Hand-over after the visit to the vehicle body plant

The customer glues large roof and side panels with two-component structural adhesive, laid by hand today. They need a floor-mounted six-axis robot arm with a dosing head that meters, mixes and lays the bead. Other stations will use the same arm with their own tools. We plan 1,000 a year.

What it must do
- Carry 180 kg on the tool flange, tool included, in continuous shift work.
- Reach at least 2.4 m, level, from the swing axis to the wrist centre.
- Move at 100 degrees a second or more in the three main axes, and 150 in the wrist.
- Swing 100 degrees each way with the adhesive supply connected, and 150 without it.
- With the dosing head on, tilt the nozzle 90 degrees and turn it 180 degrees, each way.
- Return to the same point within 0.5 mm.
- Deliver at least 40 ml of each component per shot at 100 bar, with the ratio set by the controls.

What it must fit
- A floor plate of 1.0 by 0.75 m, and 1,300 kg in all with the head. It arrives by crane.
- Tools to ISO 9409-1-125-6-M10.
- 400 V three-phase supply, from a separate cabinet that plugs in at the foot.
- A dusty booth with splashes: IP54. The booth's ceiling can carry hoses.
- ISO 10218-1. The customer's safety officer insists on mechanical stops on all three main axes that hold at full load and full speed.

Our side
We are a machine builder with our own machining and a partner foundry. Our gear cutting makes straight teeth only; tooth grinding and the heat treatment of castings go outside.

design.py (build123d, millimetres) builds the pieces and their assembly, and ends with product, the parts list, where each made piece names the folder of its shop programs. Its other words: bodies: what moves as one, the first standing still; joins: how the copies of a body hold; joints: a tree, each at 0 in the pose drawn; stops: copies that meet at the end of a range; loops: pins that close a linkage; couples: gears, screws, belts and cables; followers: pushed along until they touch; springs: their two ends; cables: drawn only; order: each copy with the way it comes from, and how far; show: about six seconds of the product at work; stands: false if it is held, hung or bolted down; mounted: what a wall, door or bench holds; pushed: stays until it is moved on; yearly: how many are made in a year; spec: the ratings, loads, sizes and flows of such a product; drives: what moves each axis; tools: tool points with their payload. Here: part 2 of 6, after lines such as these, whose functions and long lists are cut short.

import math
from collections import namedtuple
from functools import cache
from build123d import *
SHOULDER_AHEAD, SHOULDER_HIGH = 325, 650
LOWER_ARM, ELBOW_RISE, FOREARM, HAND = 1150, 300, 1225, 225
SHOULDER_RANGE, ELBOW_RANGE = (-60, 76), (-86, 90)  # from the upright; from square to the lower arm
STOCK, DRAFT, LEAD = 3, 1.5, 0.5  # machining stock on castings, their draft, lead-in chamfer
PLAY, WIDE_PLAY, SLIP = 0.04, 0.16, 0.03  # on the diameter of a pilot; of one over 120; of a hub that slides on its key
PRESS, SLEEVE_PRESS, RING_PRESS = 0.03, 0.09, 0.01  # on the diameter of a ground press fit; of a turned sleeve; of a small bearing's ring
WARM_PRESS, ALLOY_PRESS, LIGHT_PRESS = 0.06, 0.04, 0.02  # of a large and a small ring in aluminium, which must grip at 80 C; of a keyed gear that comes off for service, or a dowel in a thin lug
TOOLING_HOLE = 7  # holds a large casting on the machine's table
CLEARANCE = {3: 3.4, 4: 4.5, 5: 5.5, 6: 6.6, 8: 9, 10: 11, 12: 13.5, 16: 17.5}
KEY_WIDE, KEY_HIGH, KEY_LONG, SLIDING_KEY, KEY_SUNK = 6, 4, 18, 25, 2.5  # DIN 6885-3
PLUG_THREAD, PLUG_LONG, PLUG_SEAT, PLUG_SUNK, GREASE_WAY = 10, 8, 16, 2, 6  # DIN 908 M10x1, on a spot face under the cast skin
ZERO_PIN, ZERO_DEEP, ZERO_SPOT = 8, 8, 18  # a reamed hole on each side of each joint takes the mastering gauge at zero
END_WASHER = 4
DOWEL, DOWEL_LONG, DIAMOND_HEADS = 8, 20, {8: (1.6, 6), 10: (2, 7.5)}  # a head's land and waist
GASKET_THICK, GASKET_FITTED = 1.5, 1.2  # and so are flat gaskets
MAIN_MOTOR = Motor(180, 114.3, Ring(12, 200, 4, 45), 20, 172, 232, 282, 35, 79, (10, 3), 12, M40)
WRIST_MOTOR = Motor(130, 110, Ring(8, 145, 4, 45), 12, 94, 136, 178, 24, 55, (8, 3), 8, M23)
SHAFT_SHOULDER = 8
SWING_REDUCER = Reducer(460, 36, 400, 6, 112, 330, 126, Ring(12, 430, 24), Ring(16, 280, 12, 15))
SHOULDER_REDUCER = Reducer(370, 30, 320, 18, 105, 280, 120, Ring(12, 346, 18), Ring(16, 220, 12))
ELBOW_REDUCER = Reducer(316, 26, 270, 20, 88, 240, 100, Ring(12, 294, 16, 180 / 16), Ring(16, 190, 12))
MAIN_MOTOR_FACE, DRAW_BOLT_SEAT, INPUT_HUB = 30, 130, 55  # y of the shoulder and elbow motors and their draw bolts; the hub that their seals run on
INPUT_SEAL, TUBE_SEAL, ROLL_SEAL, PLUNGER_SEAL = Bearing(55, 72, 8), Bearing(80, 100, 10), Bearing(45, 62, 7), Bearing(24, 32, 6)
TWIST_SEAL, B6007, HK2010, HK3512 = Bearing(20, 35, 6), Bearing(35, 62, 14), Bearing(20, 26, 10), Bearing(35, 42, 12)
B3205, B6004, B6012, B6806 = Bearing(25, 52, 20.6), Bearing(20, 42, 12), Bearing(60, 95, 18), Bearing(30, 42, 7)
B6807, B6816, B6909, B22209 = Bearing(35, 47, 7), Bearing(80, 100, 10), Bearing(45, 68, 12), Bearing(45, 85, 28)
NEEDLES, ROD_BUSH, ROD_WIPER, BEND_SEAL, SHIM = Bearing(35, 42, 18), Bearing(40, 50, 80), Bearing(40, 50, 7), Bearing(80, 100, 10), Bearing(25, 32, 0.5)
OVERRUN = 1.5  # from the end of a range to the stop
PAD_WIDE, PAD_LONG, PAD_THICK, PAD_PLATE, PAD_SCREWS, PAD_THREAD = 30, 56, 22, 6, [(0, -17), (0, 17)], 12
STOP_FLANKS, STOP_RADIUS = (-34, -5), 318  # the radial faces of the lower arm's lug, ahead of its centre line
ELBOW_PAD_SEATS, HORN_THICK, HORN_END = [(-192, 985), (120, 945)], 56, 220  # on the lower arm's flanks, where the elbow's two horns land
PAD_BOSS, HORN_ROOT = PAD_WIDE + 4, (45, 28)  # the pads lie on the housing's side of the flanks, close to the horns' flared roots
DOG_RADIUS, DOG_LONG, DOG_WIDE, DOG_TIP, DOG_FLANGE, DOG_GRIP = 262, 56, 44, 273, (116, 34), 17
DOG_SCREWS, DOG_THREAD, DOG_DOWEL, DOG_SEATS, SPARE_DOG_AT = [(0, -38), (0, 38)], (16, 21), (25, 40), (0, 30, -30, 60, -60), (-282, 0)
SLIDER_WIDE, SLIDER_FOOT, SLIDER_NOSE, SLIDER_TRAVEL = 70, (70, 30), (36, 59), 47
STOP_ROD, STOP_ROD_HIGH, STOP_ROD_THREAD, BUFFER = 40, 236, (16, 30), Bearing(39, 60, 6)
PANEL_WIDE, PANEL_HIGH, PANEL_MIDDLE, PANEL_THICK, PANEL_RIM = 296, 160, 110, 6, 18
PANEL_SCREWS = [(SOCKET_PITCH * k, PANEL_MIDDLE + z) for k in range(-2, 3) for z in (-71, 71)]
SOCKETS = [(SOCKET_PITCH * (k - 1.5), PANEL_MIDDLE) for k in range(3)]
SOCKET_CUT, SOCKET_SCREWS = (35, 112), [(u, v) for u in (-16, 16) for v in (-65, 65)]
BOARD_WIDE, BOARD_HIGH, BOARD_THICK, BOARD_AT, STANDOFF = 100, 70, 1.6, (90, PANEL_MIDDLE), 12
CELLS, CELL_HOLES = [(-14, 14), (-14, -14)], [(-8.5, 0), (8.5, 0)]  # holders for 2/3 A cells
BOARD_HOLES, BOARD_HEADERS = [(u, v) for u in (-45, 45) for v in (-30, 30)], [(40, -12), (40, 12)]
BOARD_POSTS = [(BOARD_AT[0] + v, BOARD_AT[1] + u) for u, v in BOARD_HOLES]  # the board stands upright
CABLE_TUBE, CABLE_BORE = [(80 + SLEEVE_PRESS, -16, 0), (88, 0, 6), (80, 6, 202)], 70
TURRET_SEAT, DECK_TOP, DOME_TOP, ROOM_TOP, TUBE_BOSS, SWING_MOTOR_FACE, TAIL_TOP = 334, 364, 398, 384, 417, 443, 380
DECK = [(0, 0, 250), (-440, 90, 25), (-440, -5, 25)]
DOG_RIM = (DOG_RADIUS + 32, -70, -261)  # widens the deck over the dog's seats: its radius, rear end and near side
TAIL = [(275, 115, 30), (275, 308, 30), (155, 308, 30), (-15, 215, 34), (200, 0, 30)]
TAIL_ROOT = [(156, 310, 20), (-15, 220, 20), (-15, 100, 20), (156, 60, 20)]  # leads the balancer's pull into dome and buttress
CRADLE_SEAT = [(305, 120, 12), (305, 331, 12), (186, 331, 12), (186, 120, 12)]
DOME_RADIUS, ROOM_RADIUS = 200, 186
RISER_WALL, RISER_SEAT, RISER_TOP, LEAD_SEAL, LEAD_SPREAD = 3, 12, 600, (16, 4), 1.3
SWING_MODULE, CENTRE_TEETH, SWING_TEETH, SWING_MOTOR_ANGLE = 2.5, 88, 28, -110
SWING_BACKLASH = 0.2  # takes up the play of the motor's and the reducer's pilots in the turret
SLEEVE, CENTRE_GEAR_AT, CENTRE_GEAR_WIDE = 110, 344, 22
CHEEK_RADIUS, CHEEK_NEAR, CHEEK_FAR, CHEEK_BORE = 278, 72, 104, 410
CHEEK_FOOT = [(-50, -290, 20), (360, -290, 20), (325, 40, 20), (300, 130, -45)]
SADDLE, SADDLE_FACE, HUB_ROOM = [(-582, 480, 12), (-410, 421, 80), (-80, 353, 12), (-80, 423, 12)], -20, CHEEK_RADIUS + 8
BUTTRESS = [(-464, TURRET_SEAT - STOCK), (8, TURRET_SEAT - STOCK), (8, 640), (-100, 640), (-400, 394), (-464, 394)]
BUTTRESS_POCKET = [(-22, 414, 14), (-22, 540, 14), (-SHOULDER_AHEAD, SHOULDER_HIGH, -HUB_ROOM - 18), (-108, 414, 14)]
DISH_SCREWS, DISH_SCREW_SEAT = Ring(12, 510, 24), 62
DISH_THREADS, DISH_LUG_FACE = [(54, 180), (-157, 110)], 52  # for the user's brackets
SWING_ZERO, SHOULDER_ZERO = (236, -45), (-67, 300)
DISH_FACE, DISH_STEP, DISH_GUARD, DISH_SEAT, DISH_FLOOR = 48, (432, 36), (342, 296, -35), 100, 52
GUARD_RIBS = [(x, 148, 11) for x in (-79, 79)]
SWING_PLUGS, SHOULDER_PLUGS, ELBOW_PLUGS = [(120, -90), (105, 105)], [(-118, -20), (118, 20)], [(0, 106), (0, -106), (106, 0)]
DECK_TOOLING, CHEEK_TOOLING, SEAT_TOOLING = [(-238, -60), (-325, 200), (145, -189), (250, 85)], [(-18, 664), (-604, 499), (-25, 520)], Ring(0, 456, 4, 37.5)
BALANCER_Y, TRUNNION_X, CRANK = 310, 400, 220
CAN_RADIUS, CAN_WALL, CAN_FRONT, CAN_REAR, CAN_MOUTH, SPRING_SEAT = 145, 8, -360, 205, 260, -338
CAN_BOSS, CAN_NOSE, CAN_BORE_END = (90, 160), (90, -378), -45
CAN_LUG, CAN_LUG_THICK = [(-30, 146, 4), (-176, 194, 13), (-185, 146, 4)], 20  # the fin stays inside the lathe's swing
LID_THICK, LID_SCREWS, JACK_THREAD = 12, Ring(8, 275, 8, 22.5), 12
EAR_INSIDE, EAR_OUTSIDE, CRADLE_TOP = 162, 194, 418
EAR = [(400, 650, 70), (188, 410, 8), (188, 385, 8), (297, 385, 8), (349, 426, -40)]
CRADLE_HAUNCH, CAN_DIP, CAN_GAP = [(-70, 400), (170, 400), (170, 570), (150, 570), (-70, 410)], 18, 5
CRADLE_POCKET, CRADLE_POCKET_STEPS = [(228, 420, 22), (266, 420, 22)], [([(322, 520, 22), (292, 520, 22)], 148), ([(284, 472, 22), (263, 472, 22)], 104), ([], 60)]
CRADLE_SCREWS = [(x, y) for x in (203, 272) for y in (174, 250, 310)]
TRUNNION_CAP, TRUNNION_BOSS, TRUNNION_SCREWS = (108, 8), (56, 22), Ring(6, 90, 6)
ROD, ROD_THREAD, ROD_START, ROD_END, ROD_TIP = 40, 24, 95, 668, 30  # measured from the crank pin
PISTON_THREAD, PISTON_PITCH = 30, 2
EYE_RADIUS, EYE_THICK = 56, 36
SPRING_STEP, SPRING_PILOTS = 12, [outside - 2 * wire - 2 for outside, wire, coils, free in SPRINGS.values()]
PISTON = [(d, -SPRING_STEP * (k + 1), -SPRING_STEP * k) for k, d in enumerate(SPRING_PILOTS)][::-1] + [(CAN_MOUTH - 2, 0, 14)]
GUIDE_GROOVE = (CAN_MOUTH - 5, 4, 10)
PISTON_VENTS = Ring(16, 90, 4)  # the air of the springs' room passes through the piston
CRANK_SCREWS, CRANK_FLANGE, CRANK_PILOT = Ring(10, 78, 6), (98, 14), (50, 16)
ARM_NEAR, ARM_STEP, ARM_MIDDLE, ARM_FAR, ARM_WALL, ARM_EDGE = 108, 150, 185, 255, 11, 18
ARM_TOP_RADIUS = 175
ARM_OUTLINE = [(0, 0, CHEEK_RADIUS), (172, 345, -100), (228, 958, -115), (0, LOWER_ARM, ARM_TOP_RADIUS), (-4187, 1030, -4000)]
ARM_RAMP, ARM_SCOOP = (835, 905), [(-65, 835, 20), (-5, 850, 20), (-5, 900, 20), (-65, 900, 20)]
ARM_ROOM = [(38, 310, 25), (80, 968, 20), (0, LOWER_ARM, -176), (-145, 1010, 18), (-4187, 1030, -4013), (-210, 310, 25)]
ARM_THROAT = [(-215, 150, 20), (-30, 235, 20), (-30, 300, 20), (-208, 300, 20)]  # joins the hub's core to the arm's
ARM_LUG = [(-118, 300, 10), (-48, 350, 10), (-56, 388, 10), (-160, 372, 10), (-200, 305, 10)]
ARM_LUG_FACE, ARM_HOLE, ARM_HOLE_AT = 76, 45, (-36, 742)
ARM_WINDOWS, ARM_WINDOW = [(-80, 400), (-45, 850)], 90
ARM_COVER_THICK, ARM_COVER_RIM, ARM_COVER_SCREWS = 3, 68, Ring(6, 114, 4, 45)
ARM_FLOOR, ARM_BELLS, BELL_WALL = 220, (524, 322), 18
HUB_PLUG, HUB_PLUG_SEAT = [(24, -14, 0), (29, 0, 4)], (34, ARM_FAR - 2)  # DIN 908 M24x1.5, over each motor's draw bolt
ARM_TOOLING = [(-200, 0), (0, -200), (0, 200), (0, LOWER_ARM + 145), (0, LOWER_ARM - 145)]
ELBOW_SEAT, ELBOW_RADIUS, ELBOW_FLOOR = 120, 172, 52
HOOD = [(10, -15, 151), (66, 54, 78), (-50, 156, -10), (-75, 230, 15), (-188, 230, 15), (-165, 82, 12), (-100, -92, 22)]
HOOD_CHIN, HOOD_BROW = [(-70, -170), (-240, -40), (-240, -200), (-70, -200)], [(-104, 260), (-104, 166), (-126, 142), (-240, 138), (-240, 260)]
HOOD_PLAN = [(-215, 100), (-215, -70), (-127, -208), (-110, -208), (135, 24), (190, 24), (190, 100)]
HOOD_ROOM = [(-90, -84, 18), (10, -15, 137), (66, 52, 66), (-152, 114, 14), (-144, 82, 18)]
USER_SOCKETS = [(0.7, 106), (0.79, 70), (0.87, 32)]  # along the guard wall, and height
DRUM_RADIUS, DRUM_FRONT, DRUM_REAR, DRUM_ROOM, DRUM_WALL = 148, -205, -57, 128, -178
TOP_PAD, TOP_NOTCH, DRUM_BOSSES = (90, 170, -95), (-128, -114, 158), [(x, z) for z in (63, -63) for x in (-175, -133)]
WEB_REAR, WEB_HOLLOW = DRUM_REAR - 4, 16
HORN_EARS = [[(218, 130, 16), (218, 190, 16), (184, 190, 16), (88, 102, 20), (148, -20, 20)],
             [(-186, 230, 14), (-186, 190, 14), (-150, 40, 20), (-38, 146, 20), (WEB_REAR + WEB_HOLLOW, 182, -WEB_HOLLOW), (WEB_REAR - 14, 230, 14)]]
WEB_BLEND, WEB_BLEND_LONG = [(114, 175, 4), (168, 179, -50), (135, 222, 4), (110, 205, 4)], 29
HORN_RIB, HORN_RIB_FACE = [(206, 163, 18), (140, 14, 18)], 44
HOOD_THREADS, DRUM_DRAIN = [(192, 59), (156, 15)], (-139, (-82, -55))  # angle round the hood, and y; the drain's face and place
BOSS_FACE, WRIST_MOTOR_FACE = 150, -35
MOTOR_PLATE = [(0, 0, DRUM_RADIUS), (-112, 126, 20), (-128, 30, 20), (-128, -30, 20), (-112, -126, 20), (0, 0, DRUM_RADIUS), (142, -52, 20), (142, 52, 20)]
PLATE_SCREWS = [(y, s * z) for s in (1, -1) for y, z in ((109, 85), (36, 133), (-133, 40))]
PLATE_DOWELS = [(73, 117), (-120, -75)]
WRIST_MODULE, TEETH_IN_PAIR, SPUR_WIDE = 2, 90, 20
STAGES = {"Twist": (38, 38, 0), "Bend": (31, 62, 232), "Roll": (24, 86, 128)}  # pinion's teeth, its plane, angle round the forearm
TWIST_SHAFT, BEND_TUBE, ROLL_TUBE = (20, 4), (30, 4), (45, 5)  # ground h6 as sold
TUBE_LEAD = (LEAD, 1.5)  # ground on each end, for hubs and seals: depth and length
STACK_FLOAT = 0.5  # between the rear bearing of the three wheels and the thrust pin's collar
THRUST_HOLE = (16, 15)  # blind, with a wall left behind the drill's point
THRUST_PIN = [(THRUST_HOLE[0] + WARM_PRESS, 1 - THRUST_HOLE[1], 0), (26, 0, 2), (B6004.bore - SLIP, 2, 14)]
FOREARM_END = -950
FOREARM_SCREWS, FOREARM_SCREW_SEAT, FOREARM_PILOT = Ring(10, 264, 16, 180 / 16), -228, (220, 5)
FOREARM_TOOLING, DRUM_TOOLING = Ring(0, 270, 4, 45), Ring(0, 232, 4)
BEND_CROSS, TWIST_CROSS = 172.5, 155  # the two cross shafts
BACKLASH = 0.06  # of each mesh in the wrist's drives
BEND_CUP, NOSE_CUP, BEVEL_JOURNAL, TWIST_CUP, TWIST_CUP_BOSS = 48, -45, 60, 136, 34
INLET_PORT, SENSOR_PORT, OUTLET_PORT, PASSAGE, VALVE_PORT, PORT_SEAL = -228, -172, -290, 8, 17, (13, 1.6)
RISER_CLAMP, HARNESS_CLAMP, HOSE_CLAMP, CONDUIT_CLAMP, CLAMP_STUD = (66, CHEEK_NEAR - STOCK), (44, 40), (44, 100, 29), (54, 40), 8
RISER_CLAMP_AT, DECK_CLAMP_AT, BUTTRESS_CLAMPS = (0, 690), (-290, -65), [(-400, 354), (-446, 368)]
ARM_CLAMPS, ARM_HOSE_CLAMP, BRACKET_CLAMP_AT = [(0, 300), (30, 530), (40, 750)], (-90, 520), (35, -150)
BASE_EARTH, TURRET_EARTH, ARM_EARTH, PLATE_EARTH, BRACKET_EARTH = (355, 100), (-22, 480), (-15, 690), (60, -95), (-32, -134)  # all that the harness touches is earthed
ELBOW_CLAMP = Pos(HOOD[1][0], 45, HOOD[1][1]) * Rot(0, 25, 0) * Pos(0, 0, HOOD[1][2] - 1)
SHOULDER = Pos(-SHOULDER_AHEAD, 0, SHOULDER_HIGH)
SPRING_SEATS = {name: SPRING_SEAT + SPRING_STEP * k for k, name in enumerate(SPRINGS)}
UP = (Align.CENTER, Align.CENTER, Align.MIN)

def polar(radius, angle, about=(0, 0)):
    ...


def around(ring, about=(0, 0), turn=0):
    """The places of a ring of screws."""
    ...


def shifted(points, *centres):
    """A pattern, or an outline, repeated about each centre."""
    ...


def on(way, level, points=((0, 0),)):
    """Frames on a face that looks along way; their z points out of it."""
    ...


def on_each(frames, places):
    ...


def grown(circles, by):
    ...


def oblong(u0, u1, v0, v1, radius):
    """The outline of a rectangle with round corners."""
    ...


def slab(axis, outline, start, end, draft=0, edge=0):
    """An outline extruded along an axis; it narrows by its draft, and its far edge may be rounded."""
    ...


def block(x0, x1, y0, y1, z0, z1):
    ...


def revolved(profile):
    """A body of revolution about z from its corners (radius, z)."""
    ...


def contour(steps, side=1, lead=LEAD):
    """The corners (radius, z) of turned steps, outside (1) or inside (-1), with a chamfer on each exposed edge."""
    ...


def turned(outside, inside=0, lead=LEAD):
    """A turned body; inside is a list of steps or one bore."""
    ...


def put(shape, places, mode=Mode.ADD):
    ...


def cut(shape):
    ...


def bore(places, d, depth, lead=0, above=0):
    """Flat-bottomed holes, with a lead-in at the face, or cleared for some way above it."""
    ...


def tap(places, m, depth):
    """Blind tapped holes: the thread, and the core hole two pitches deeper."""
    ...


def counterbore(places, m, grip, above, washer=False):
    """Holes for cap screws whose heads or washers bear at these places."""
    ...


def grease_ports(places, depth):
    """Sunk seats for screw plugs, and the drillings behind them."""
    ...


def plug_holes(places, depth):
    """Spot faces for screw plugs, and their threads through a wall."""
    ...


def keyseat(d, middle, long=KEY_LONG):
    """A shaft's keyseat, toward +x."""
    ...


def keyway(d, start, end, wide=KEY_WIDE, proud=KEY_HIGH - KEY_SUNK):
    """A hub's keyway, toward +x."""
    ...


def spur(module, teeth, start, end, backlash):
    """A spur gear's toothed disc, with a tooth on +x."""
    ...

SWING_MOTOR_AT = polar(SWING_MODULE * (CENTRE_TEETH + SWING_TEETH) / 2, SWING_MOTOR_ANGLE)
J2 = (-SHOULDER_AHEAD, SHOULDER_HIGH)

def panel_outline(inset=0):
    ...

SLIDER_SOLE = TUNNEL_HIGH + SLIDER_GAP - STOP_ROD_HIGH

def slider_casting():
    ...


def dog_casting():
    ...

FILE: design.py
def make_stop_slider():
    with BuildPart() as slider:
        add(slider_casting())
        ends = on("+Y", SLIDER_FOOT[0] / 2) + on("-Y", -SLIDER_FOOT[0] / 2)
        bore(ends + on("-Z", SLIDER_SOLE), 2 * SLIDER_WIDE, 0, above=5)
        bore(ends[:1], STOP_ROD, SLIDER_FOOT[0], LEAD)
    return slider.part


def make_stop_dog():
    with BuildPart() as dog:
        add(dog_casting())
        bore(on("-Z", 0), 2 * DOG_FLANGE[0], 0, above=5)
        counterbore(on("+Z", DOG_GRIP, DOG_SCREWS), DOG_THREAD[0], DOG_GRIP, 25)
        bore(on("-Z", 0), DOG_DOWEL[0] - PRESS, DOG_DOWEL[1] / 2)
    return dog.part


def make_connector_panel():
    with BuildPart() as panel:
        add(slab("Z", panel_outline(), 0, PANEL_THICK))
        for y, z in SOCKETS:
            cut(slab("Z", oblong(y - SOCKET_CUT[0] / 2, y + SOCKET_CUT[0] / 2, z - SOCKET_CUT[1] / 2, z + SOCKET_CUT[1] / 2, 2), 0, PANEL_THICK))
        bore(on("+Z", PANEL_THICK, PANEL_SCREWS), CLEARANCE[6], PANEL_THICK)
        bore(on("+Z", PANEL_THICK, shifted(SOCKET_SCREWS, *SOCKETS)), 4, PANEL_THICK)
        bore(on("+Z", PANEL_THICK, BOARD_POSTS), 4.2, PANEL_THICK)
    return panel.part


def gasket(outline, opening, screws, m):
    with BuildPart() as sheet:
        add(slab("Z", outline, 0, GASKET_THICK))
        cut(slab("Z", opening, 0, GASKET_THICK))
        bore(on("+Z", GASKET_THICK, screws), CLEARANCE[m], GASKET_THICK)
    return sheet.part


def make_panel_gasket():
    return gasket(panel_outline(), panel_outline(PANEL_RIM), PANEL_SCREWS, 6)


def make_battery_board():
    with BuildPart() as board:
        Box(BOARD_WIDE, BOARD_HIGH, BOARD_THICK, align=UP)
        bore(on("+Z", BOARD_THICK, BOARD_HOLES + shifted(CELL_HOLES, *CELLS)), 3.2, BOARD_THICK)
    return board.part


def make_cable_tube():
    with BuildPart() as tube:
        add(turned(CABLE_TUBE))
        bore(on("+Z", CABLE_TUBE[-1][2]), CABLE_BORE, 300)
    return tube.part


RISER_TUBE = [(TUBE_SEAL.outside - WIDE_PLAY, TUBE_BOSS - RISER_SEAT, TUBE_BOSS + 1), (TUBE_SEAL.outside, TUBE_BOSS + 1, RISER_TOP)]
RISER_BORE = TUBE_SEAL.outside - 2 * RISER_WALL


def make_riser_tube():
    with BuildPart() as tube:
        add(turned(RISER_TUBE))
        bore(on("+Z", RISER_TOP), RISER_BORE, RISER_TOP)
    return tube.part


CENTRE_GEAR = [(SWING_MODULE * (CENTRE_TEETH + 2), 0, CENTRE_GEAR_WIDE)]
SWING_PINION = [(INPUT_HUB, SHAFT_SHOULDER, 75), (SWING_MODULE * (SWING_TEETH + 2), 75, 101)]
SWING_PINION_BORE = [(MAIN_MOTOR.shaft, SHAFT_SHOULDER, 83), (46, 83, 101)]


def gear(steps, inside, module, backlash=BACKLASH):
    """A turned blank whose largest step carries spur teeth."""
    tip, start, end = max(steps)
    with BuildPart() as wheel:
        add(spur(module, round(tip / module) - 2, start, end, backlash))
        if len(steps) > 1:
            add(turned(steps) - block(-tip, tip, -tip, tip, start, end))
        cut(revolved([(0, steps[0][1]), *contour(inside, -1), (0, steps[-1][2])]))
    return wheel.part


def make_centre_gear():
    with BuildPart() as wheel:
        add(gear(CENTRE_GEAR, [(SLEEVE, 0, CENTRE_GEAR_WIDE)], SWING_MODULE, SWING_BACKLASH))
        keyway(SLEEVE, 0, CENTRE_GEAR_WIDE, *MAIN_MOTOR.key)
    return wheel.part


def make_swing_pinion():
    with BuildPart() as pinion:
        add(gear(SWING_PINION, SWING_PINION_BORE, SWING_MODULE, SWING_BACKLASH))
        keyway(MAIN_MOTOR.shaft, 0, SWING_PINION[-1][2], *MAIN_MOTOR.key)
    return pinion.part


STOP_ANGLES = (STOP_FLANKS[0] - SHOULDER_RANGE[1] - OVERRUN, STOP_FLANKS[1] - SHOULDER_RANGE[0] + OVERRUN)


def shoulder_pads():
    """The seats of the two pads; each pad's face lies flat on a flank of the lower arm's lug as that arrives."""
    middle = (CHEEK_NEAR + CHEEK_FAR) / 2
    return [SHOULDER * Rot(0, angle, 0) * on(way, side * PAD_THICK, [(middle, STOP_RADIUS)])[0] for angle, way, side in zip(STOP_ANGLES, ("+X", "-X"), (-1, 1))]


def dog_seats():
    return [Rot(0, 0, angle) * on("-Z", TURRET_SEAT, [(-DOG_RADIUS, 0)])[0] for angle in DOG_SEATS]


def swing_plugs():
    return on("+Z", DOME_TOP - PLUG_SUNK, SWING_PLUGS)


def pad_screws(pads, level=0):
    return on_each(pads, on("+Z", level, PAD_SCREWS))


@cache
def turret_skin():
    with BuildPart() as skin:
        under = TURRET_SEAT - STOCK
        add(slab("Z", DECK, under, DECK_TOP, 3, 6))
        rim, rear, near = DOG_RIM
        add(slab("Z", [(0, 0, rim)], under, DECK_TOP, 3, 6) & slab("Z", oblong(-rim - 30, rear, near, rim + 30, 20), under - 1, DECK_TOP + 5, DRAFT))
        add(slab("Z", [(0, 0, DOME_RADIUS)], under + 5, DOME_TOP, 2, 16))
        add(slab("Z", [(0, 0, 66)], ROOM_TOP, TUBE_BOSS + STOCK, 8))
        add(slab("Z", TAIL, under, TAIL_TOP + STOCK, 2))
        add(slab("Z", TAIL_ROOT, DECK_TOP - 10, DOME_TOP - 3, 2, 8))
        half = MAIN_MOTOR.square / 2 + 4
        put(slab("Z", oblong(-half, half, -half, half, 20), under, SWING_MOTOR_FACE + STOCK, 2), [Pos(SWING_MOTOR_AT) * Rot(0, 0, SWING_MOTOR_ANGLE)])
        cheek = shifted([(0, 0, CHEEK_RADIUS), *CHEEK_FOOT], J2)
        add(slab("Y", cheek, CHEEK_NEAR - STOCK, CHEEK_FAR))
        hub = slab("Y", [(*J2, HUB_ROOM)], SADDLE_FACE, ARM_FAR) - block(-700, 0, CHEEK_NEAR - STOCK, CHEEK_FAR, under, 1000)
        add(slab("Y", SADDLE, CHEEK_FAR, SADDLE_FACE, edge=6) - hub)
        add(slab("Y", BUTTRESS, CHEEK_FAR, ARM_FAR - 1) - hub - slab("Y", BUTTRESS_POCKET, ARM_FAR, CHEEK_FAR, 1, 8))
        tip = STOP_RADIUS + PAD_LONG / 2
        for angle, side in zip(STOP_ANGLES, (-1, 1)):
            lug = [(side * (PAD_THICK + u), v) for u, v in ((0, 250), (0, tip), (28, tip), (80, 250))]
            put(slab("Y", lug, CHEEK_NEAR - STOCK, CHEEK_FAR), [SHOULDER * Rot(0, angle, 0)])
        cut(slab("Y", [(*J2, CHEEK_BORE / 2 - STOCK)], CHEEK_NEAR - 10, CHEEK_FAR + 10))
    return skin.part


@cache
def turret_room():
    with BuildPart() as room:
        add(slab("Z", [(0, 0, ROOM_RADIUS)], TURRET_SEAT - 10, ROOM_TOP, edge=8))
        add(turned([(84, TURRET_SEAT, TUBE_BOSS + STOCK), (TUBE_SEAL.outside + 15, TUBE_BOSS + STOCK, SWING_MOTOR_FACE + 10)], lead=0))
        add(slab("Z", [(*SWING_MOTOR_AT, 52)], ROOM_TOP - 12, SWING_MOTOR_FACE + 10))
    return room.part


def make_turret():
    with BuildPart() as turret:
        add(turret_skin())
        cut(turret_room())
        under = on("-Z", TURRET_SEAT)
        bore(under, 1200, 0, above=10)
        bore(under, SWING_REDUCER.body, SWING_REDUCER.sunk + 1, LEAD)
        tap(on("-Z", TURRET_SEAT, around(SWING_REDUCER.case_screws)), 12, 22)
        bore(on("+Z", SWING_MOTOR_FACE, [SWING_MOTOR_AT]), 260, 0, above=10)
        bore(on("+Z", SWING_MOTOR_FACE, [SWING_MOTOR_AT]), MAIN_MOTOR.pilot, 6, LEAD)
        tap(on("+Z", SWING_MOTOR_FACE, around(MAIN_MOTOR.screws, SWING_MOTOR_AT, SWING_MOTOR_ANGLE)), 12, 24)
        bore(on("+Z", TUBE_BOSS), TUBE_SEAL.outside + 12, 0, above=5)
        bore(on("+Z", TUBE_BOSS), TUBE_SEAL.outside, RISER_SEAT + TUBE_SEAL.width, LEAD)
        cut(slab("Z", CRADLE_SEAT, TAIL_TOP, TAIL_TOP + 30))
        bore(on("+Z", TAIL_TOP, CRADLE_SCREWS), CLEARANCE[16], TAIL_TOP - TURRET_SEAT)
        bore(on("-Y", CHEEK_NEAR, [J2]), 2 * CHEEK_RADIUS + 8, 0, above=6)
        bore(on("-Y", CHEEK_NEAR, [J2]), CHEEK_BORE, 40, LEAD)
        tap(on("-Y", CHEEK_NEAR, around(DISH_SCREWS, J2)), 12, 22)
        tap(pad_screws(shoulder_pads()), 6, PAD_THREAD)
        tap(on_each(dog_seats(), on("+Z", 0, DOG_SCREWS)), *DOG_THREAD)
        bore(dog_seats(), DOG_DOWEL[0], DOG_DOWEL[1] / 2 + 1)
        tap(on("+Y", ARM_FAR - 1, BUTTRESS_CLAMPS) + on("+Z", DECK_TOP, [DECK_CLAMP_AT]), CLAMP_STUD, 13)
        bore(on("-Z", TURRET_SEAT, [SWING_ZERO]), ZERO_PIN, DECK_TOP - TURRET_SEAT)
        bore(on("+Y", CHEEK_FAR, [RISER_CLAMP_AT, TURRET_EARTH]), CLAMP_STUD, 40)
        plug_holes(swing_plugs(), 18)
        bore([*on("-Z", TURRET_SEAT, DECK_TOOLING), *on("-Y", CHEEK_NEAR - STOCK, CHEEK_TOOLING + around(SEAT_TOOLING, J2))], TOOLING_HOLE, 50)
    return turret.part


def motor_bosses(floor, mode):
    """Bosses behind a motor's threads, so that these stay blind to the grease."""
    put(slab("Z", [(0, 0, 16)], -1, 10, 12), on("+Y", floor, around(MAIN_MOTOR.screws)), mode)


@cache
def dish_casting():
    with BuildPart() as dish:
        (step, step_face), (guard, pocket, rim) = DISH_STEP, DISH_GUARD
        back, spigot, floor = CHEEK_NEAR + STOCK, CHEEK_BORE / 2 + STOCK, MAIN_MOTOR_FACE - STOCK
        put(revolved([(0, floor), (pocket / 2 - 8, floor), (pocket / 2 - 2, floor - 6), (pocket / 2, rim + 3), (pocket / 2 + 3, rim), (guard / 2 - 9, rim),
                      (guard / 2 - 5, rim + 4), (guard / 2 - 2, step_face - 5), (guard / 2 + 3, step_face), (step / 2 - 4, step_face), (step / 2 + 3, DISH_FACE),
                      (CHEEK_RADIUS - 4, DISH_FACE), (CHEEK_RADIUS - 1, DISH_FACE + 3), (CHEEK_RADIUS, CHEEK_NEAR - 1), (CHEEK_RADIUS - 0.2, back),
                      (spigot + 1, back), (spigot, DISH_SEAT + STOCK), (156, DISH_SEAT + STOCK), (154, DISH_FLOOR + 12), (142, DISH_FLOOR), (0, DISH_FLOOR)]), on("+Y", 0))
        motor_bosses(DISH_FLOOR, Mode.ADD)
        for rib in GUARD_RIBS:
            add(slab("Y", [rib], step_face + 1, rim + 8, 4))
        # A prying tab in front, and the lug of the zero pin on top.
        add(slab("Y", [(-260, 5, 10), (-326, -42, 10), (-319, -90, 10), (-240, -112, 10)], CHEEK_NEAR - 1, DISH_LUG_FACE, 3))
        add(slab("Y", [(-30, 262, 6), (-30, 313, 6), (-104, 313, 6), (-104, 245, 6)], CHEEK_NEAR - 1, DISH_LUG_FACE, 3))
    return dish.part


def main_motor_seat():
    """Pilot, seal seat and threads of the shoulder or elbow motor."""
    bore(on("-Y", MAIN_MOTOR_FACE), MAIN_MOTOR.pilot, 6, LEAD)
    bore(on("-Y", MAIN_MOTOR_FACE + 6), INPUT_SEAL.outside, INPUT_SEAL.width + 4, LEAD)
    bore(on("-Y", MAIN_MOTOR_FACE), INPUT_HUB + 5, 30)
    tap(on("-Y", MAIN_MOTOR_FACE, around(MAIN_MOTOR.screws)), 12, 23)


def make_shoulder_dish():
    with BuildPart() as dish:
        add(dish_casting())
        put(turned([(2 * CHEEK_RADIUS + 10, CHEEK_NEAR, DISH_SEAT + 10)], lead=0) - turned([(CHEEK_BORE - WIDE_PLAY, DISH_FLOOR, DISH_SEAT)]), on("+Y", 0), Mode.SUBTRACT)
        bore(on("+Y", DISH_SEAT), SHOULDER_REDUCER.body, SHOULDER_REDUCER.sunk + 2, LEAD)
        tap(on("+Y", DISH_SEAT, around(SHOULDER_REDUCER.case_screws)), 12, 29)
        bore(on("-Y", MAIN_MOTOR_FACE), 272, 0, above=STOCK + 1)
        main_motor_seat()
        counterbore(on("-Y", DISH_SCREW_SEAT, around(DISH_SCREWS)), DISH_SCREWS.m, 15, 16, washer=True)
        bore(on("-Y", MAIN_MOTOR_FACE, SHOULDER_PLUGS), PLUG_THREAD, 25)
        bore(on("-Y", DISH_LUG_FACE, [SHOULDER_ZERO]), ZERO_PIN, CHEEK_NEAR - DISH_LUG_FACE)
        tap(on("-Y", DISH_STEP[1], DISH_THREADS), 8, 16)
    return dish.part


# ======== Balancer

@cache
def cradle_casting():
    with BuildPart() as cradle:
        for side in (1, -1):
            add(slab("Y", EAR, side * (EAR_INSIDE + 2), side * (EAR_OUTSIDE - 4), 3, 4))
            add(slab("Y", [(*EAR[0][:2], TRUNNION_CAP[0] / 2 + 5)], side * (EAR_INSIDE + 4), side * (EAR_OUTSIDE + STOCK), 5))
        haunch = slab("Y", grown(EAR, -1), -EAR_INSIDE, EAR_INSIDE + 3) & slab("X", CRADLE_HAUNCH, 0, 500)
        add(haunch - Pos(TRUNNION_X, 0, SHOULDER_HIGH) * Rot(0, -CAN_DIP, 0) * slab("X", [(0, 0, CAN_RADIUS + CAN_GAP)], CAN_FRONT, CAN_REAR))
        add(slab("Y", oblong(183, 302, TAIL_TOP - STOCK, CRADLE_TOP, 6), -EAR_INSIDE - 3, EAR_INSIDE + 3))
        for corners, floor in CRADLE_POCKET_STEPS:
            cut(slab("Y", CRADLE_POCKET + corners, EAR_OUTSIDE, floor, 3, 10))
    return cradle.part


def make_cradle():
    with BuildPart() as cradle:
        add(cradle_casting())
        cut(block(0, 500, -250, 250, TAIL_TOP - 10, TAIL_TOP))
        tap(on("-Z", TAIL_TOP, shifted(CRADLE_SCREWS, (0, -BALANCER_Y))), 16, 28)
        for way, side in (("+Y", 1), ("-Y", -1)):
            bore(on(way, side * EAR_OUTSIDE, EAR[:1]), TRUNNION_CAP[0] + 20, 0, above=5)
            bore(on(way, side * EAR_OUTSIDE, EAR[:1]), 50, 35, LEAD)
            tap(on(way, side * EAR_OUTSIDE, around(TRUNNION_SCREWS, EAR[0])), 6, 14)
    return cradle.part


PIN_SHOULDER = CAN_BOSS[1] + 0.2 - EAR_OUTSIDE
TRUNNION_PIN = [(NEEDLES.bore - SLIP, PIN_SHOULDER - NEEDLES.width, PIN_SHOULDER), (50 - PLAY, PIN_SHOULDER, 0), (TRUNNION_CAP[0], 0, TRUNNION_CAP[1]),
                (TRUNNION_BOSS[0], TRUNNION_CAP[1], TRUNNION_BOSS[1])]
NIPPLE_HIGH = (TRUNNION_CAP[1] + TRUNNION_BOSS[1]) / 2
NIPPLE_SEAT = on("-Y", -TRUNNION_BOSS[0] / 2, [(0, NIPPLE_HIGH)])


def make_trunnion_pin():
    with BuildPart() as pin:
        add(turned(TRUNNION_PIN))
        counterbore(on("+Z", 4, around(TRUNNION_SCREWS)), 6, 4, 7)
        # Grease goes from the nipple to the pin's end, and out through the needles.
        tap(NIPPLE_SEAT, 6, 8)
        bore(NIPPLE_SEAT, 5, TRUNNION_BOSS[0] / 2)
        bore(on("-Z", TRUNNION_PIN[0][1]), PASSAGE, NIPPLE_HIGH + 3 - TRUNNION_PIN[0][1])
    return pin.part


@cache
def can_skin():
    with BuildPart() as skin:
        add(slab("X", [(0, 0, CAN_RADIUS)], CAN_REAR + STOCK, CAN_FRONT, edge=16))
        add(slab("X", [(0, 0, CAN_NOSE[0] / 2)], CAN_FRONT + 5, CAN_NOSE[1] - STOCK, 8))
        for side in (1, -1):
            add(slab("Y", [(0, 0, CAN_BOSS[0] / 2 + 5)], side * 120, side * (CAN_BOSS[1] + STOCK), 7))
            # A cast pad across the top, and a fin along it.
            add(slab("Y", CAN_LUG, 0, side * CAN_LUG_THICK / 2, DRAFT, 2))
            add(slab("Y", oblong(-235, -155, 118, 140, 8), 0, side * 128, DRAFT, 3))
    return skin.part


GUIDE_END = CAN_NOSE[1] + ROD_WIPER.width + ROD_BUSH.width


@cache
def can_room():
    with BuildPart() as room:
        inside, mouth = CAN_RADIUS - CAN_WALL, CAN_MOUTH / 2 - STOCK
        steps = [(d / 2, level + rise) for d, level in zip(SPRING_PILOTS, SPRING_SEATS.values()) for rise in (0, SPRING_STEP)][::-1]
        guide = [(0, CAN_NOSE[1] - 10), (22, CAN_NOSE[1] - 10), (22, GUIDE_END + 4), (34, GUIDE_END + 4), (38, steps[0][1])]
        put(revolved([*guide, *steps, (mouth - 1, SPRING_SEAT), (mouth + 1, SPRING_SEAT + 6), (inside, SPRING_SEAT + 16), (inside, CAN_BORE_END - 10),
                      (mouth, CAN_BORE_END + 10), (mouth, CAN_REAR + 10), (0, CAN_REAR + 10)]), on("+X", 0))
    return room.part


def make_balancer_can():
    with BuildPart() as can:
        add(can_skin())
        cut(can_room())
        bore(on("+X", CAN_REAR), 2 * CAN_RADIUS + 10, 0, above=5)
        bore(on("+X", CAN_REAR), CAN_MOUTH, CAN_REAR - CAN_BORE_END, LEAD)
        tap(on("+X", CAN_REAR, around(LID_SCREWS)), 8, 16)
        seats = on("-X", CAN_NOSE[1]) + on("+Y", CAN_BOSS[1]) + on("-Y", -CAN_BOSS[1])
        bore(seats, 100, 0, above=5)
        bore(seats[:1], ROD_BUSH.outside, GUIDE_END - CAN_NOSE[1], LEAD)
        bore(seats[1:], NEEDLES.outside - PRESS, NEEDLES.width, LEAD)
        bore(seats[1:], NEEDLES.bore + 3, NEEDLES.width + 2)
    return can.part


def make_can_lid():
    with BuildPart() as lid:
        Cylinder(CAN_RADIUS, LID_THICK, align=UP)
        bore(on("+Z", LID_THICK, around(LID_SCREWS)), CLEARANCE[8], LID_THICK)
        bore(on("+Z", LID_THICK), JACK_THREAD, LID_THICK)  # the vent; a screw in it takes the springs' pull off the crank pin
    return lid.part


ROD_STEPS = [(ROD_THREAD, ROD_START - ROD_TIP, ROD_START - 6), (19.6, ROD_START - 6, ROD_START), (ROD - 2 * SLIP, ROD_START, ROD_END),
             (27, ROD_END, ROD_END + 6), (PISTON_THREAD, ROD_END + 6, ROD_END + ROD_TIP)]


def make_balancer_rod():
    with BuildPart() as rod:
        add(turned(ROD_STEPS))
    return rod.part


def make_piston():
    with BuildPart() as piston:
        add(turned(PISTON))
        cut(sleeve(CAN_MOUTH, *GUIDE_GROOVE))
        bore(on("+Z", PISTON[-1][2]), PISTON_THREAD, PISTON[-1][2] - PISTON[0][1])
        bore(on("+Z", PISTON[-1][2], around(PISTON_VENTS)), PISTON_VENTS.m, PISTON[-1][2] - PISTON[0][1])
    return piston.part


EYE_OUTLINE = [(0, 0, EYE_RADIUS), (ROD_START - 2, -19, 5), (ROD_START - 2, 19, 5)]


def eye_casting():
    with BuildPart() as eye:
        for side in (1, -1):
            add(slab("Y", EYE_OUTLINE, 0, side * (EYE_THICK / 2 + STOCK), DRAFT))
    return eye.part

def make_rod_eye():
    with BuildPart() as eye:
        add(eye_casting())
        add(block(-100, ROD_START, -EYE_THICK / 2, EYE_THICK / 2, -100, 100), mode=Mode.INTERSECT)
        bore(on("+Y", EYE_THICK / 2), B22209.outside - PRESS, (EYE_THICK + B22209.width) / 2, LEAD)
        bore(on("+Y", EYE_THICK / 2), B22209.outside - 8, EYE_THICK)
        tap(on("+X", ROD_START), ROD_THREAD, ROD_TIP + 5)
    return eye.part


CRANK_SEAT, CRANK_END = (BALANCER_Y - ARM_FAR + side * B22209.width / 2 for side in (-1, 1))
CRANK_PIN = [(CRANK_PILOT[0] - PLAY, 1 - CRANK_PILOT[1], 0), (CRANK_FLANGE[0], 0, CRANK_FLANGE[1]), (54, CRANK_FLANGE[1], CRANK_SEAT), (B22209.bore + RING_PRESS, CRANK_SEAT, CRANK_END - 0.5)]


def make_crank_pin():
    with BuildPart() as pin:
        add(turned(CRANK_PIN))
        bore(on("+Z", CRANK_FLANGE[1], around(CRANK_SCREWS)), CLEARANCE[10], CRANK_FLANGE[1])
        tap(on("+Z", CRANK_PIN[-1][2]), 12, 24)
    return pin.part


def end_washer(d, m):
    with BuildPart() as washer:
        Cylinder(d / 2, END_WASHER, align=UP)
        bore(on("+Z", END_WASHER), CLEARANCE[m], END_WASHER)
    return washer.part


def make_crank_washer():
    return end_washer(52, 12)


def make_large_end_washer():
    return end_washer(44, 12)


def make_small_end_washer():
    return end_washer(34, 8)


# ======== Lower arm

ARM_HUBS = [((0, 0), SHOULDER_REDUCER), ((0, LOWER_ARM), ELBOW_REDUCER)]
ARM_SCREW_SEAT, ARM_COVER_FACE = ARM_FAR - 13, ARM_FAR - 1 + ARM_COVER_THICK
WINDOW_SCREWS = shifted(around(ARM_COVER_SCREWS), *ARM_WINDOWS)
STOP_SECTOR_FACE = ARM_LUG_FACE + 1


def elbow_pads():
    """The seats of the elbow's two pads, which lean with the casting's draft."""
    return [on(way, x, [(ARM_MIDDLE, z)])[0] * Rot(0, -DRAFT, 0) * Pos(-PAD_BOSS / 2, 0, 0) for way, (x, z) in zip(("-X", "+X"), ELBOW_PAD_SEATS)]


def arm_zeros():
    return on("-Y", STOP_SECTOR_FACE, [SHOULDER_ZERO]) + on("+X", ARM_TOP_RADIUS, [(ARM_MIDDLE - 10, LOWER_ARM)])


def arm_step(wall=0):
    """What the arm's near side gives way to the elbow."""
    (low, high), top = ARM_RAMP, LOWER_ARM + 200
    return slab("X", [(ARM_NEAR + wall - 6, low - wall / 2 - 10), (ARM_STEP + wall, high - wall / 2), (ARM_STEP + wall, top), (ARM_NEAR - 20, top)], -300, 300)


@cache
def arm_skin():
    with BuildPart() as skin:
        add(slab("Y", ARM_OUTLINE, ARM_MIDDLE, ARM_NEAR, DRAFT, ARM_EDGE / 2))
        add(slab("Y", ARM_OUTLINE, ARM_MIDDLE, ARM_FAR - 1, DRAFT, ARM_EDGE))
        cut(arm_step())
        cut(slab("Y", ARM_SCOOP, ARM_NEAR - 1, ARM_STEP - 6, 8, 6))
        add(slab("Y", grown(ARM_LUG, 5), ARM_NEAR + 2, ARM_LUG_FACE, 10, 4))
        sector = [(0, 0)] + [polar(STOP_RADIUS + PAD_LONG / 2 + 3, 90 - flank) for flank in STOP_FLANKS]
        add(slab("Y", sector, ARM_NEAR + 2, STOP_SECTOR_FACE, 1) - slab("Y", [(0, 0, STOP_RADIUS - PAD_LONG / 2)], ARM_LUG_FACE, ARM_NEAR + 3, DRAFT))
        for x, z in ELBOW_PAD_SEATS:
            add(slab("Y", oblong(*sorted((x, x - math.copysign(16, x))), z - PAD_LONG / 2 - 6, z + PAD_LONG / 2 + 6, 4), ARM_MIDDLE, ARM_MIDDLE - PAD_BOSS, DRAFT))
        add(slab("Y", [(CRANK, 0, 53)], ARM_FAR - 30, ARM_FAR + STOCK, 3))
    return skin.part


@cache
def arm_room():
    with BuildPart() as room:
        inner = ARM_FAR - 1 - ARM_WALL
        add(slab("Y", ARM_ROOM, ARM_MIDDLE, ARM_NEAR + ARM_WALL, edge=8))
        add(slab("Y", ARM_ROOM, ARM_MIDDLE, inner, edge=8))
        cut(arm_step(ARM_WALL))
        cut(slab("Y", grown(ARM_SCOOP, ARM_WALL), ARM_NEAR, ARM_STEP + 5, 8, 10))
        for (at, reducer), bell, mouth in zip(ARM_HUBS, ARM_BELLS, (ARM_NEAR, ARM_STEP)):
            seat = reducer.carrier / 2
            add(slab("Y", [(*at, bell / 2)], mouth - 5, ARM_FAR - 1 - BELL_WALL, DRAFT, 10))
            put(revolved([(seat - 62, inner + 1), (seat - 52, ARM_FLOOR - 6), (seat + 10, ARM_FLOOR - 6), (seat + 18, inner + 1)]), on("+Y", 0, [at]), Mode.SUBTRACT)
        cut(slab("Y", [(CRANK, 0, 58)], inner + 1, ARM_FAR - 30, 10))
        put(turned([(ARM_WINDOW, -20, 10)], lead=0), on("+Y", ARM_FAR, ARM_WINDOWS))
        put(turned([(ARM_HOLE, -20, 10)], lead=0), on("-Y", ARM_NEAR, [ARM_HOLE_AT]))
        add(slab("Y", ARM_THROAT, 130, 232))
    return room.part


def make_lower_arm():
    with BuildPart() as arm:
        add(arm_skin())
        cut(arm_room())
        for at, reducer in ARM_HUBS:
            bore(on("-Y", ARM_FLOOR - 6, [at]), reducer.carrier, 6, LEAD)
            counterbore(on("+Y", ARM_SCREW_SEAT, around(reducer.carrier_screws, at)), reducer.carrier_screws.m, 25, 15)
            bore(on("+Y", HUB_PLUG_SEAT[1], [at]), HUB_PLUG_SEAT[0], 0, above=3)
            bore(on("+Y", HUB_PLUG_SEAT[1], [at]), HUB_PLUG[0][0], BELL_WALL)
        crank = on("+Y", ARM_FAR, [(CRANK, 0)])
        bore(crank, 110, 0, above=5)
        bore(crank, *CRANK_PILOT, LEAD)
        tap(on("+Y", ARM_FAR, around(CRANK_SCREWS, (CRANK, 0))), 10, 19)
        bore(on("+Y", ARM_FAR, ARM_TOOLING), TOOLING_HOLE, ARM_FAR - ARM_NEAR)
        bore(on("+Y", ARM_FAR, WINDOW_SCREWS), ARM_COVER_SCREWS.m, ARM_WALL + 2)
        bore(on("+Y", ARM_FAR, [*ARM_CLAMPS, ARM_HOSE_CLAMP, ARM_EARTH]), CLAMP_STUD, ARM_WALL + 2)
        tap(pad_screws(elbow_pads()), 6, PAD_THREAD)
        bore(arm_zeros(), ZERO_PIN, ZERO_DEEP)
    return arm.part


def make_arm_cover():
    with BuildPart() as cover:
        Cylinder(ARM_COVER_RIM, ARM_COVER_THICK, align=UP)
        bore(on("+Z", ARM_COVER_THICK, around(ARM_COVER_SCREWS)), CLEARANCE[6], ARM_COVER_THICK)
    return cover.part


# ======== Elbow and forearm

J4 = (0, ELBOW_RISE)
STAGE_AT = {name: polar(WRIST_MODULE * TEETH_IN_PAIR / 2, angle) for name, (teeth, plane, angle) in STAGES.items()}
ELBOW_MOTOR_SEAT = oblong(-91, 91, -91, 91, 19)
GEAR_ROOM_PLUGS = [(-150, -22), (-150, 22)]


def user_sockets():
    """Seats on the slanted guard wall in front of the elbow motor."""
    start, end = Vector(HOOD_PLAN[1]), Vector(HOOD_PLAN[2])
    run = end - start
    return [Location(Plane(start + run * share + Vector(0, 0, z), x_dir=run, z_dir=(run.Y, -run.X, 0))) for share, z in USER_SOCKETS]


def hood_threads():
    x, z, radius = HOOD[0]
    return [Pos(x, y, z) * Rot(0, angle, 0) * Pos(0, 0, radius) for angle, y in HOOD_THREADS]


def drum_bosses(side):
    """The user's four threads on one side of the drum; on the far side the lower two are in the front horn."""
    if side < 0:
        return on("-Y", -BOSS_FACE, shifted(DRUM_BOSSES, J4))
    return on("+Y", BOSS_FACE, shifted(DRUM_BOSSES[:2], J4)) + on("+Y", HORN_END, shifted(DRUM_BOSSES[2:], J4))


def elbow_plugs():
    return on("-Y", MAIN_MOTOR_FACE - STOCK + PLUG_SUNK, ELBOW_PLUGS)


def drum_drain():
    return on("-Y", DRUM_DRAIN[0], shifted([DRUM_DRAIN[1]], J4))


ELBOW_ZERO = on("+X", ELBOW_RADIUS, [(ELBOW_SEAT - 20, 0)])


@cache
def elbow_skin():
    with BuildPart() as skin:
        add(slab("Y", HOOD, 0, -230, DRAFT))
        add(slab("Y", HOOD, 0, 98, DRAFT, 6))
        add(slab("Z", HOOD_PLAN, -200, 300), mode=Mode.INTERSECT)
        cut(slab("X", HOOD_CHIN, -250, 250))
        cut(slab("X", HOOD_BROW, -250, 250))
        add(slab("Y", [(0, 0, ELBOW_RADIUS)], 80, ELBOW_SEAT + STOCK))
        add(slab("X", [(*J4, DRUM_RADIUS)], DRUM_FRONT - FOREARM_PILOT[1] - STOCK, DRUM_REAR))
        add(slab("X", shifted(grown(MOTOR_PLATE, 1), J4), DRUM_REAR + STOCK, DRUM_REAR - 48, edge=14))
        wide, high, rear = TOP_PAD
        for side in (1, -1):
            for x0, x1 in ((DRUM_FRONT + 3, TOP_NOTCH[0]), (TOP_NOTCH[1], rear)):
                add(slab("Y", oblong(x0, x1, ELBOW_RISE + 120, ELBOW_RISE + high + STOCK, 4), 0, side * wide / 2, DRAFT))
            add(slab("Y", oblong(TOP_NOTCH[0] - 8, TOP_NOTCH[1] + 8, ELBOW_RISE + 120, ELBOW_RISE + TOP_NOTCH[2], 4), 0, side * (wide / 2 - 10), DRAFT))
            for x, z in shifted(DRUM_BOSSES, J4):
                add(slab("Y", [(x, z, 17)], side * 120, side * (BOSS_FACE + 2), 6))
        for ear in HORN_EARS:
            add(slab("Y", ear, 80, ELBOW_SEAT - 2))
        add(slab("X", WEB_BLEND, WEB_REAR, WEB_REAR - WEB_BLEND_LONG))
        add(slab("Y", HORN_RIB, ELBOW_SEAT - 2, HORN_RIB_FACE, edge=8))
        for (x, z), limit, side, (below, above, end) in zip(ELBOW_PAD_SEATS, ELBOW_RANGE, (-1, 1), ((26, 60, HORN_END + 2), (30, 30, ARM_MIDDLE))):
            face = x + side * (PAD_THICK - 2)
            horn = slab("Y", oblong(*sorted((face, face + side * HORN_THICK)), z - below, z + above, 6), 90, end, 1)
            flare = [(face + side, ELBOW_SEAT - 3), (face - side * HORN_ROOT[0], ELBOW_SEAT - 3), (face + side, ELBOW_SEAT - 3 + HORN_ROOT[1])]
            put(horn + slab("Z", flare, z - below + 4, z + above - 4), [Rot(0, -limit - side * OVERRUN, 0) * Pos(0, 0, -LOWER_ARM)])
    return skin.part


@cache
def elbow_room():
    with BuildPart() as room:
        add(slab("Y", HOOD_ROOM, -240, MAIN_MOTOR_FACE - STOCK, edge=4))
        add(slab("Z", [(-201, 30), (-201, -66), (-90, -240), (200, -240), (200, 30)], -200, 300), mode=Mode.INTERSECT)
        add(slab("Y", [(0, 0, 131)], ELBOW_SEAT + 10, ELBOW_FLOOR, edge=8))
        motor_bosses(ELBOW_FLOOR, Mode.SUBTRACT)
        neck = slab("Z", oblong(-168, -76, -90, 76, 12), 110, 230) - slab("X", [(*J4, DRUM_ROOM + 14)], -200, 0)
        add(neck - slab("Y", [(0, 0, 146)], MAIN_MOTOR_FACE - STOCK, ELBOW_SEAT))
        add(slab("X", [(*J4, DRUM_ROOM)], DRUM_REAR + 10, DRUM_WALL, edge=6))
        teeth, plane, angle = STAGES["Twist"]
        add(slab("X", shifted([(*STAGE_AT["Twist"], teeth + 7)], J4), DRUM_REAR + 10, WRIST_MOTOR_FACE - plane - SPUR_WIDE - 4))
        add(slab("X", [(*J4, 27)], DRUM_WALL + 5, DRUM_FRONT - 20))
    return room.part


def make_elbow_housing():
    with BuildPart() as housing:
        add(elbow_skin())
        cut(elbow_room())
        bore(on("+Y", ELBOW_SEAT), 2 * ELBOW_RADIUS + 6, 0, above=5)
        bore(on("+Y", ELBOW_SEAT), ELBOW_REDUCER.body, ELBOW_REDUCER.sunk + 2, LEAD)
        tap(on("+Y", ELBOW_SEAT, around(ELBOW_REDUCER.case_screws)), 12, 28)
        cut(slab("Y", ELBOW_MOTOR_SEAT, MAIN_MOTOR_FACE, MAIN_MOTOR_FACE - 10))
        main_motor_seat()
        plug_holes(elbow_plugs(), 26)
        bore(on("+X", DRUM_WALL, around(DRUM_TOOLING, J4)), TOOLING_HOLE, 40)
        bore(user_sockets(), 24, 22)
        tap([ELBOW_CLAMP], CLAMP_STUD, 13)
        pilot, high = FOREARM_PILOT
        put(turned([(2 * DRUM_RADIUS + 6, 0, 20)], lead=0) - turned([(pilot - WIDE_PLAY, -5, high)]), on("-X", DRUM_FRONT, [J4]), Mode.SUBTRACT)
        tap(on("-X", DRUM_FRONT, around(FOREARM_SCREWS, J4)), 10, 23)
        bore(on("-X", DRUM_FRONT - high, [J4]), ROLL_SEAL.outside, ROLL_SEAL.width, LEAD)
        cut(slab("X", shifted(grown(MOTOR_PLATE, 3), J4), DRUM_REAR, DRUM_REAR + 60))
        bore(on("+X", DRUM_WALL, [J4]), B6012.outside - WARM_PRESS, B6012.width, LEAD)
        bore(on("+X", DRUM_WALL, [J4]), B6012.outside - 10, B6012.width + 2)  # clears the inner ring
        tap(on("+X", DRUM_REAR, shifted(PLATE_SCREWS, J4)), 8, 20)
        bore(on("+X", DRUM_REAR, shifted(PLATE_DOWELS, J4)), DOWEL, 12)
        top = ELBOW_RISE + TOP_PAD[1]
        cut(block(-250, 0, -60, 60, top, top + 10))
        bore(on("+Z", top, GEAR_ROOM_PLUGS), 9, 50)
        bore(on("+Z", top, GEAR_ROOM_PLUGS), PLUG_THREAD, 12)
        bosses = drum_bosses(1) + drum_bosses(-1)
        bore(bosses, 32, 0, above=5)
        tap(bosses, 8, 16)
        tap(hood_threads(), 8, 8)
        grease_ports(drum_drain(), 30)
        bore(ELBOW_ZERO, ZERO_SPOT, 0, above=15)
        bore(ELBOW_ZERO, ZERO_PIN, ZERO_DEEP)
    return housing.part


def make_motor_plate():
    with BuildPart() as plate:
        add(slab("X", MOTOR_PLATE, DRUM_REAR, WRIST_MOTOR_FACE))
        thick = WRIST_MOTOR_FACE - DRUM_REAR
        bore(on("+X", WRIST_MOTOR_FACE, STAGE_AT.values()), WRIST_MOTOR.pilot, thick, LEAD)
        tap(on("+X", WRIST_MOTOR_FACE, shifted(around(WRIST_MOTOR.screws), *STAGE_AT.values()) + [PLATE_EARTH]), 8, 15)
        counterbore(on("+X", WRIST_MOTOR_FACE - 9, PLATE_SCREWS), 8, thick, 9)
        bore(on("+X", WRIST_MOTOR_FACE, PLATE_DOWELS), DOWEL, thick)
        bore(on("-X", DRUM_REAR), *THRUST_HOLE)
    return plate.part


def make_thrust_pin():
    with BuildPart() as pin:
        add(turned(THRUST_PIN))
    return pin.part


def pinion_steps(name):
    teeth, plane, angle = STAGES[name]
    return [(40, SHAFT_SHOULDER, plane), (WRIST_MODULE * (teeth + 2), plane, plane + SPUR_WIDE)]


def wrist_pinion(name):
    with BuildPart() as pinion:
        end = pinion_steps(name)[-1][2]
        add(gear(pinion_steps(name), [(WRIST_MOTOR.shaft, SHAFT_SHOULDER, end)], WRIST_MODULE))
        keyway(WRIST_MOTOR.shaft, 0, end, *WRIST_MOTOR.key)
    return pinion.part


def make_twist_pinion():
    return wrist_pinion("Twist")


def make_bend_pinion():
    return wrist_pinion("Bend")


def make_roll_pinion():
    return wrist_pinion("Roll")


def wheel_rim(name):
    teeth, plane, angle = STAGES[name]
    return WRIST_MODULE * (TEETH_IN_PAIR - teeth + 2), plane, plane + SPUR_WIDE


# Each wheel: its outside, its inside, and the shaft that it is keyed to. Each carries the bearing of the next smaller one, shoulder to shoulder,
# so that the stack is shut in between the housing's wall in front and the motor plate's thrust pin behind.
THRUST_SEAT = WRIST_MOTOR_FACE - DRUM_REAR + THRUST_PIN[1][2] + STACK_FLOAT
WHEELS = {
    "Twist": ([(54, THRUST_SEAT, 38), wheel_rim("Twist"), (34, 58, 62), (B6806.bore + RING_PRESS, 62, 69)],
              [(B6004.outside - RING_PRESS, THRUST_SEAT, THRUST_SEAT + B6004.width), (36, THRUST_SEAT + B6004.width, 38), (TWIST_SHAFT[0] + SLIP, 38, 69)], TWIST_SHAFT[0]),
    "Bend": ([wheel_rim("Bend"), (51, 82, 86), (B6909.bore + RING_PRESS, 86, 106)],
             [(B6806.outside - RING_PRESS, 62, 69), (38, 69, 72), (TWIST_SEAL.outside, 72, 78), (BEND_TUBE[0] + SLIP, 78, 106)], BEND_TUBE[0]),
    "Roll": ([wheel_rim("Roll"), (70, 106, 143), (B6012.bore + RING_PRESS, 143, 161)],
             [(B6909.outside - RING_PRESS, 86, 98), (ROLL_SEAL.outside, 98, 108), (ROLL_TUBE[0] - PRESS, 108, 161)], ROLL_TUBE[0]),
}


def wrist_wheel(name):
    outside, inside, shaft = WHEELS[name]
    with BuildPart() as wheel:
        add(gear(outside, inside, WRIST_MODULE))
        keyway(shaft, *inside[-1][1:])
    return wheel.part


def make_twist_wheel():
    return wrist_wheel("Twist")


def make_bend_wheel():
    return wrist_wheel("Bend")


def make_roll_wheel():
    return wrist_wheel("Roll")


# The three concentric shafts: diameter, wall, start and end, measured like the wheels.
TWIST_APEX, BEND_APEX = (WRIST_MOTOR_FACE + FOREARM - cross for cross in (TWIST_CROSS, BEND_CROSS))
BEND_TUBE_END, TWIST_JOURNAL = 47, 47  # behind its bevel's apex; the length that is ground down ahead of its bevel
SHAFTS = {
    "Twist": (*TWIST_SHAFT, WHEELS["Twist"][1][-1][1], TWIST_APEX + TWIST_CROSS - TWIST_CUP + HK2010.width),
    "Bend": (*BEND_TUBE, WHEELS["Bend"][1][-1][1] + 1, BEND_APEX - BEND_TUBE_END),
    "Roll": (*ROLL_TUBE, WHEELS["Roll"][1][-1][1], WRIST_MOTOR_FACE - FOREARM_END - 12),
}


def shaft_keys(name):
    """Middle and length of a shaft's two keys; one hub slides on the longer one as the forearm warms."""
    d, wall, start, end = SHAFTS[name]
    rear, front, tip = (KEY_LONG, SLIDING_KEY, 8) if name == "Roll" else (SLIDING_KEY, KEY_LONG, TWIST_JOURNAL + 4 if name == "Twist" else 3)
    return (start + 3 + rear / 2, rear), (end - tip - front / 2, front)


def shaft_contour(name):
    d, wall, start, end = SHAFTS[name]
    deep, long = TUBE_LEAD
    front = (d - PLAY) / 2 if name == "Twist" else d / 2
    step = [(d / 2, end - TWIST_JOURNAL), (front, end - TWIST_JOURNAL)] if name == "Twist" else []
    return [(d / 2 - deep, start), (d / 2, start + long), *step, (front, end - long), (d / 2 - deep, end)]


def drive_shaft(name):
    d, wall, start, end = SHAFTS[name]
    with BuildPart() as shaft:
        add(revolved(shaft_contour(name) + [(d / 2 - wall, end), (d / 2 - wall, start)]))
        for key in shaft_keys(name):
            keyseat(d, *key)
    return shaft.part


def make_twist_shaft():
    return drive_shaft("Twist")


def make_bend_tube():
    return drive_shaft("Bend")
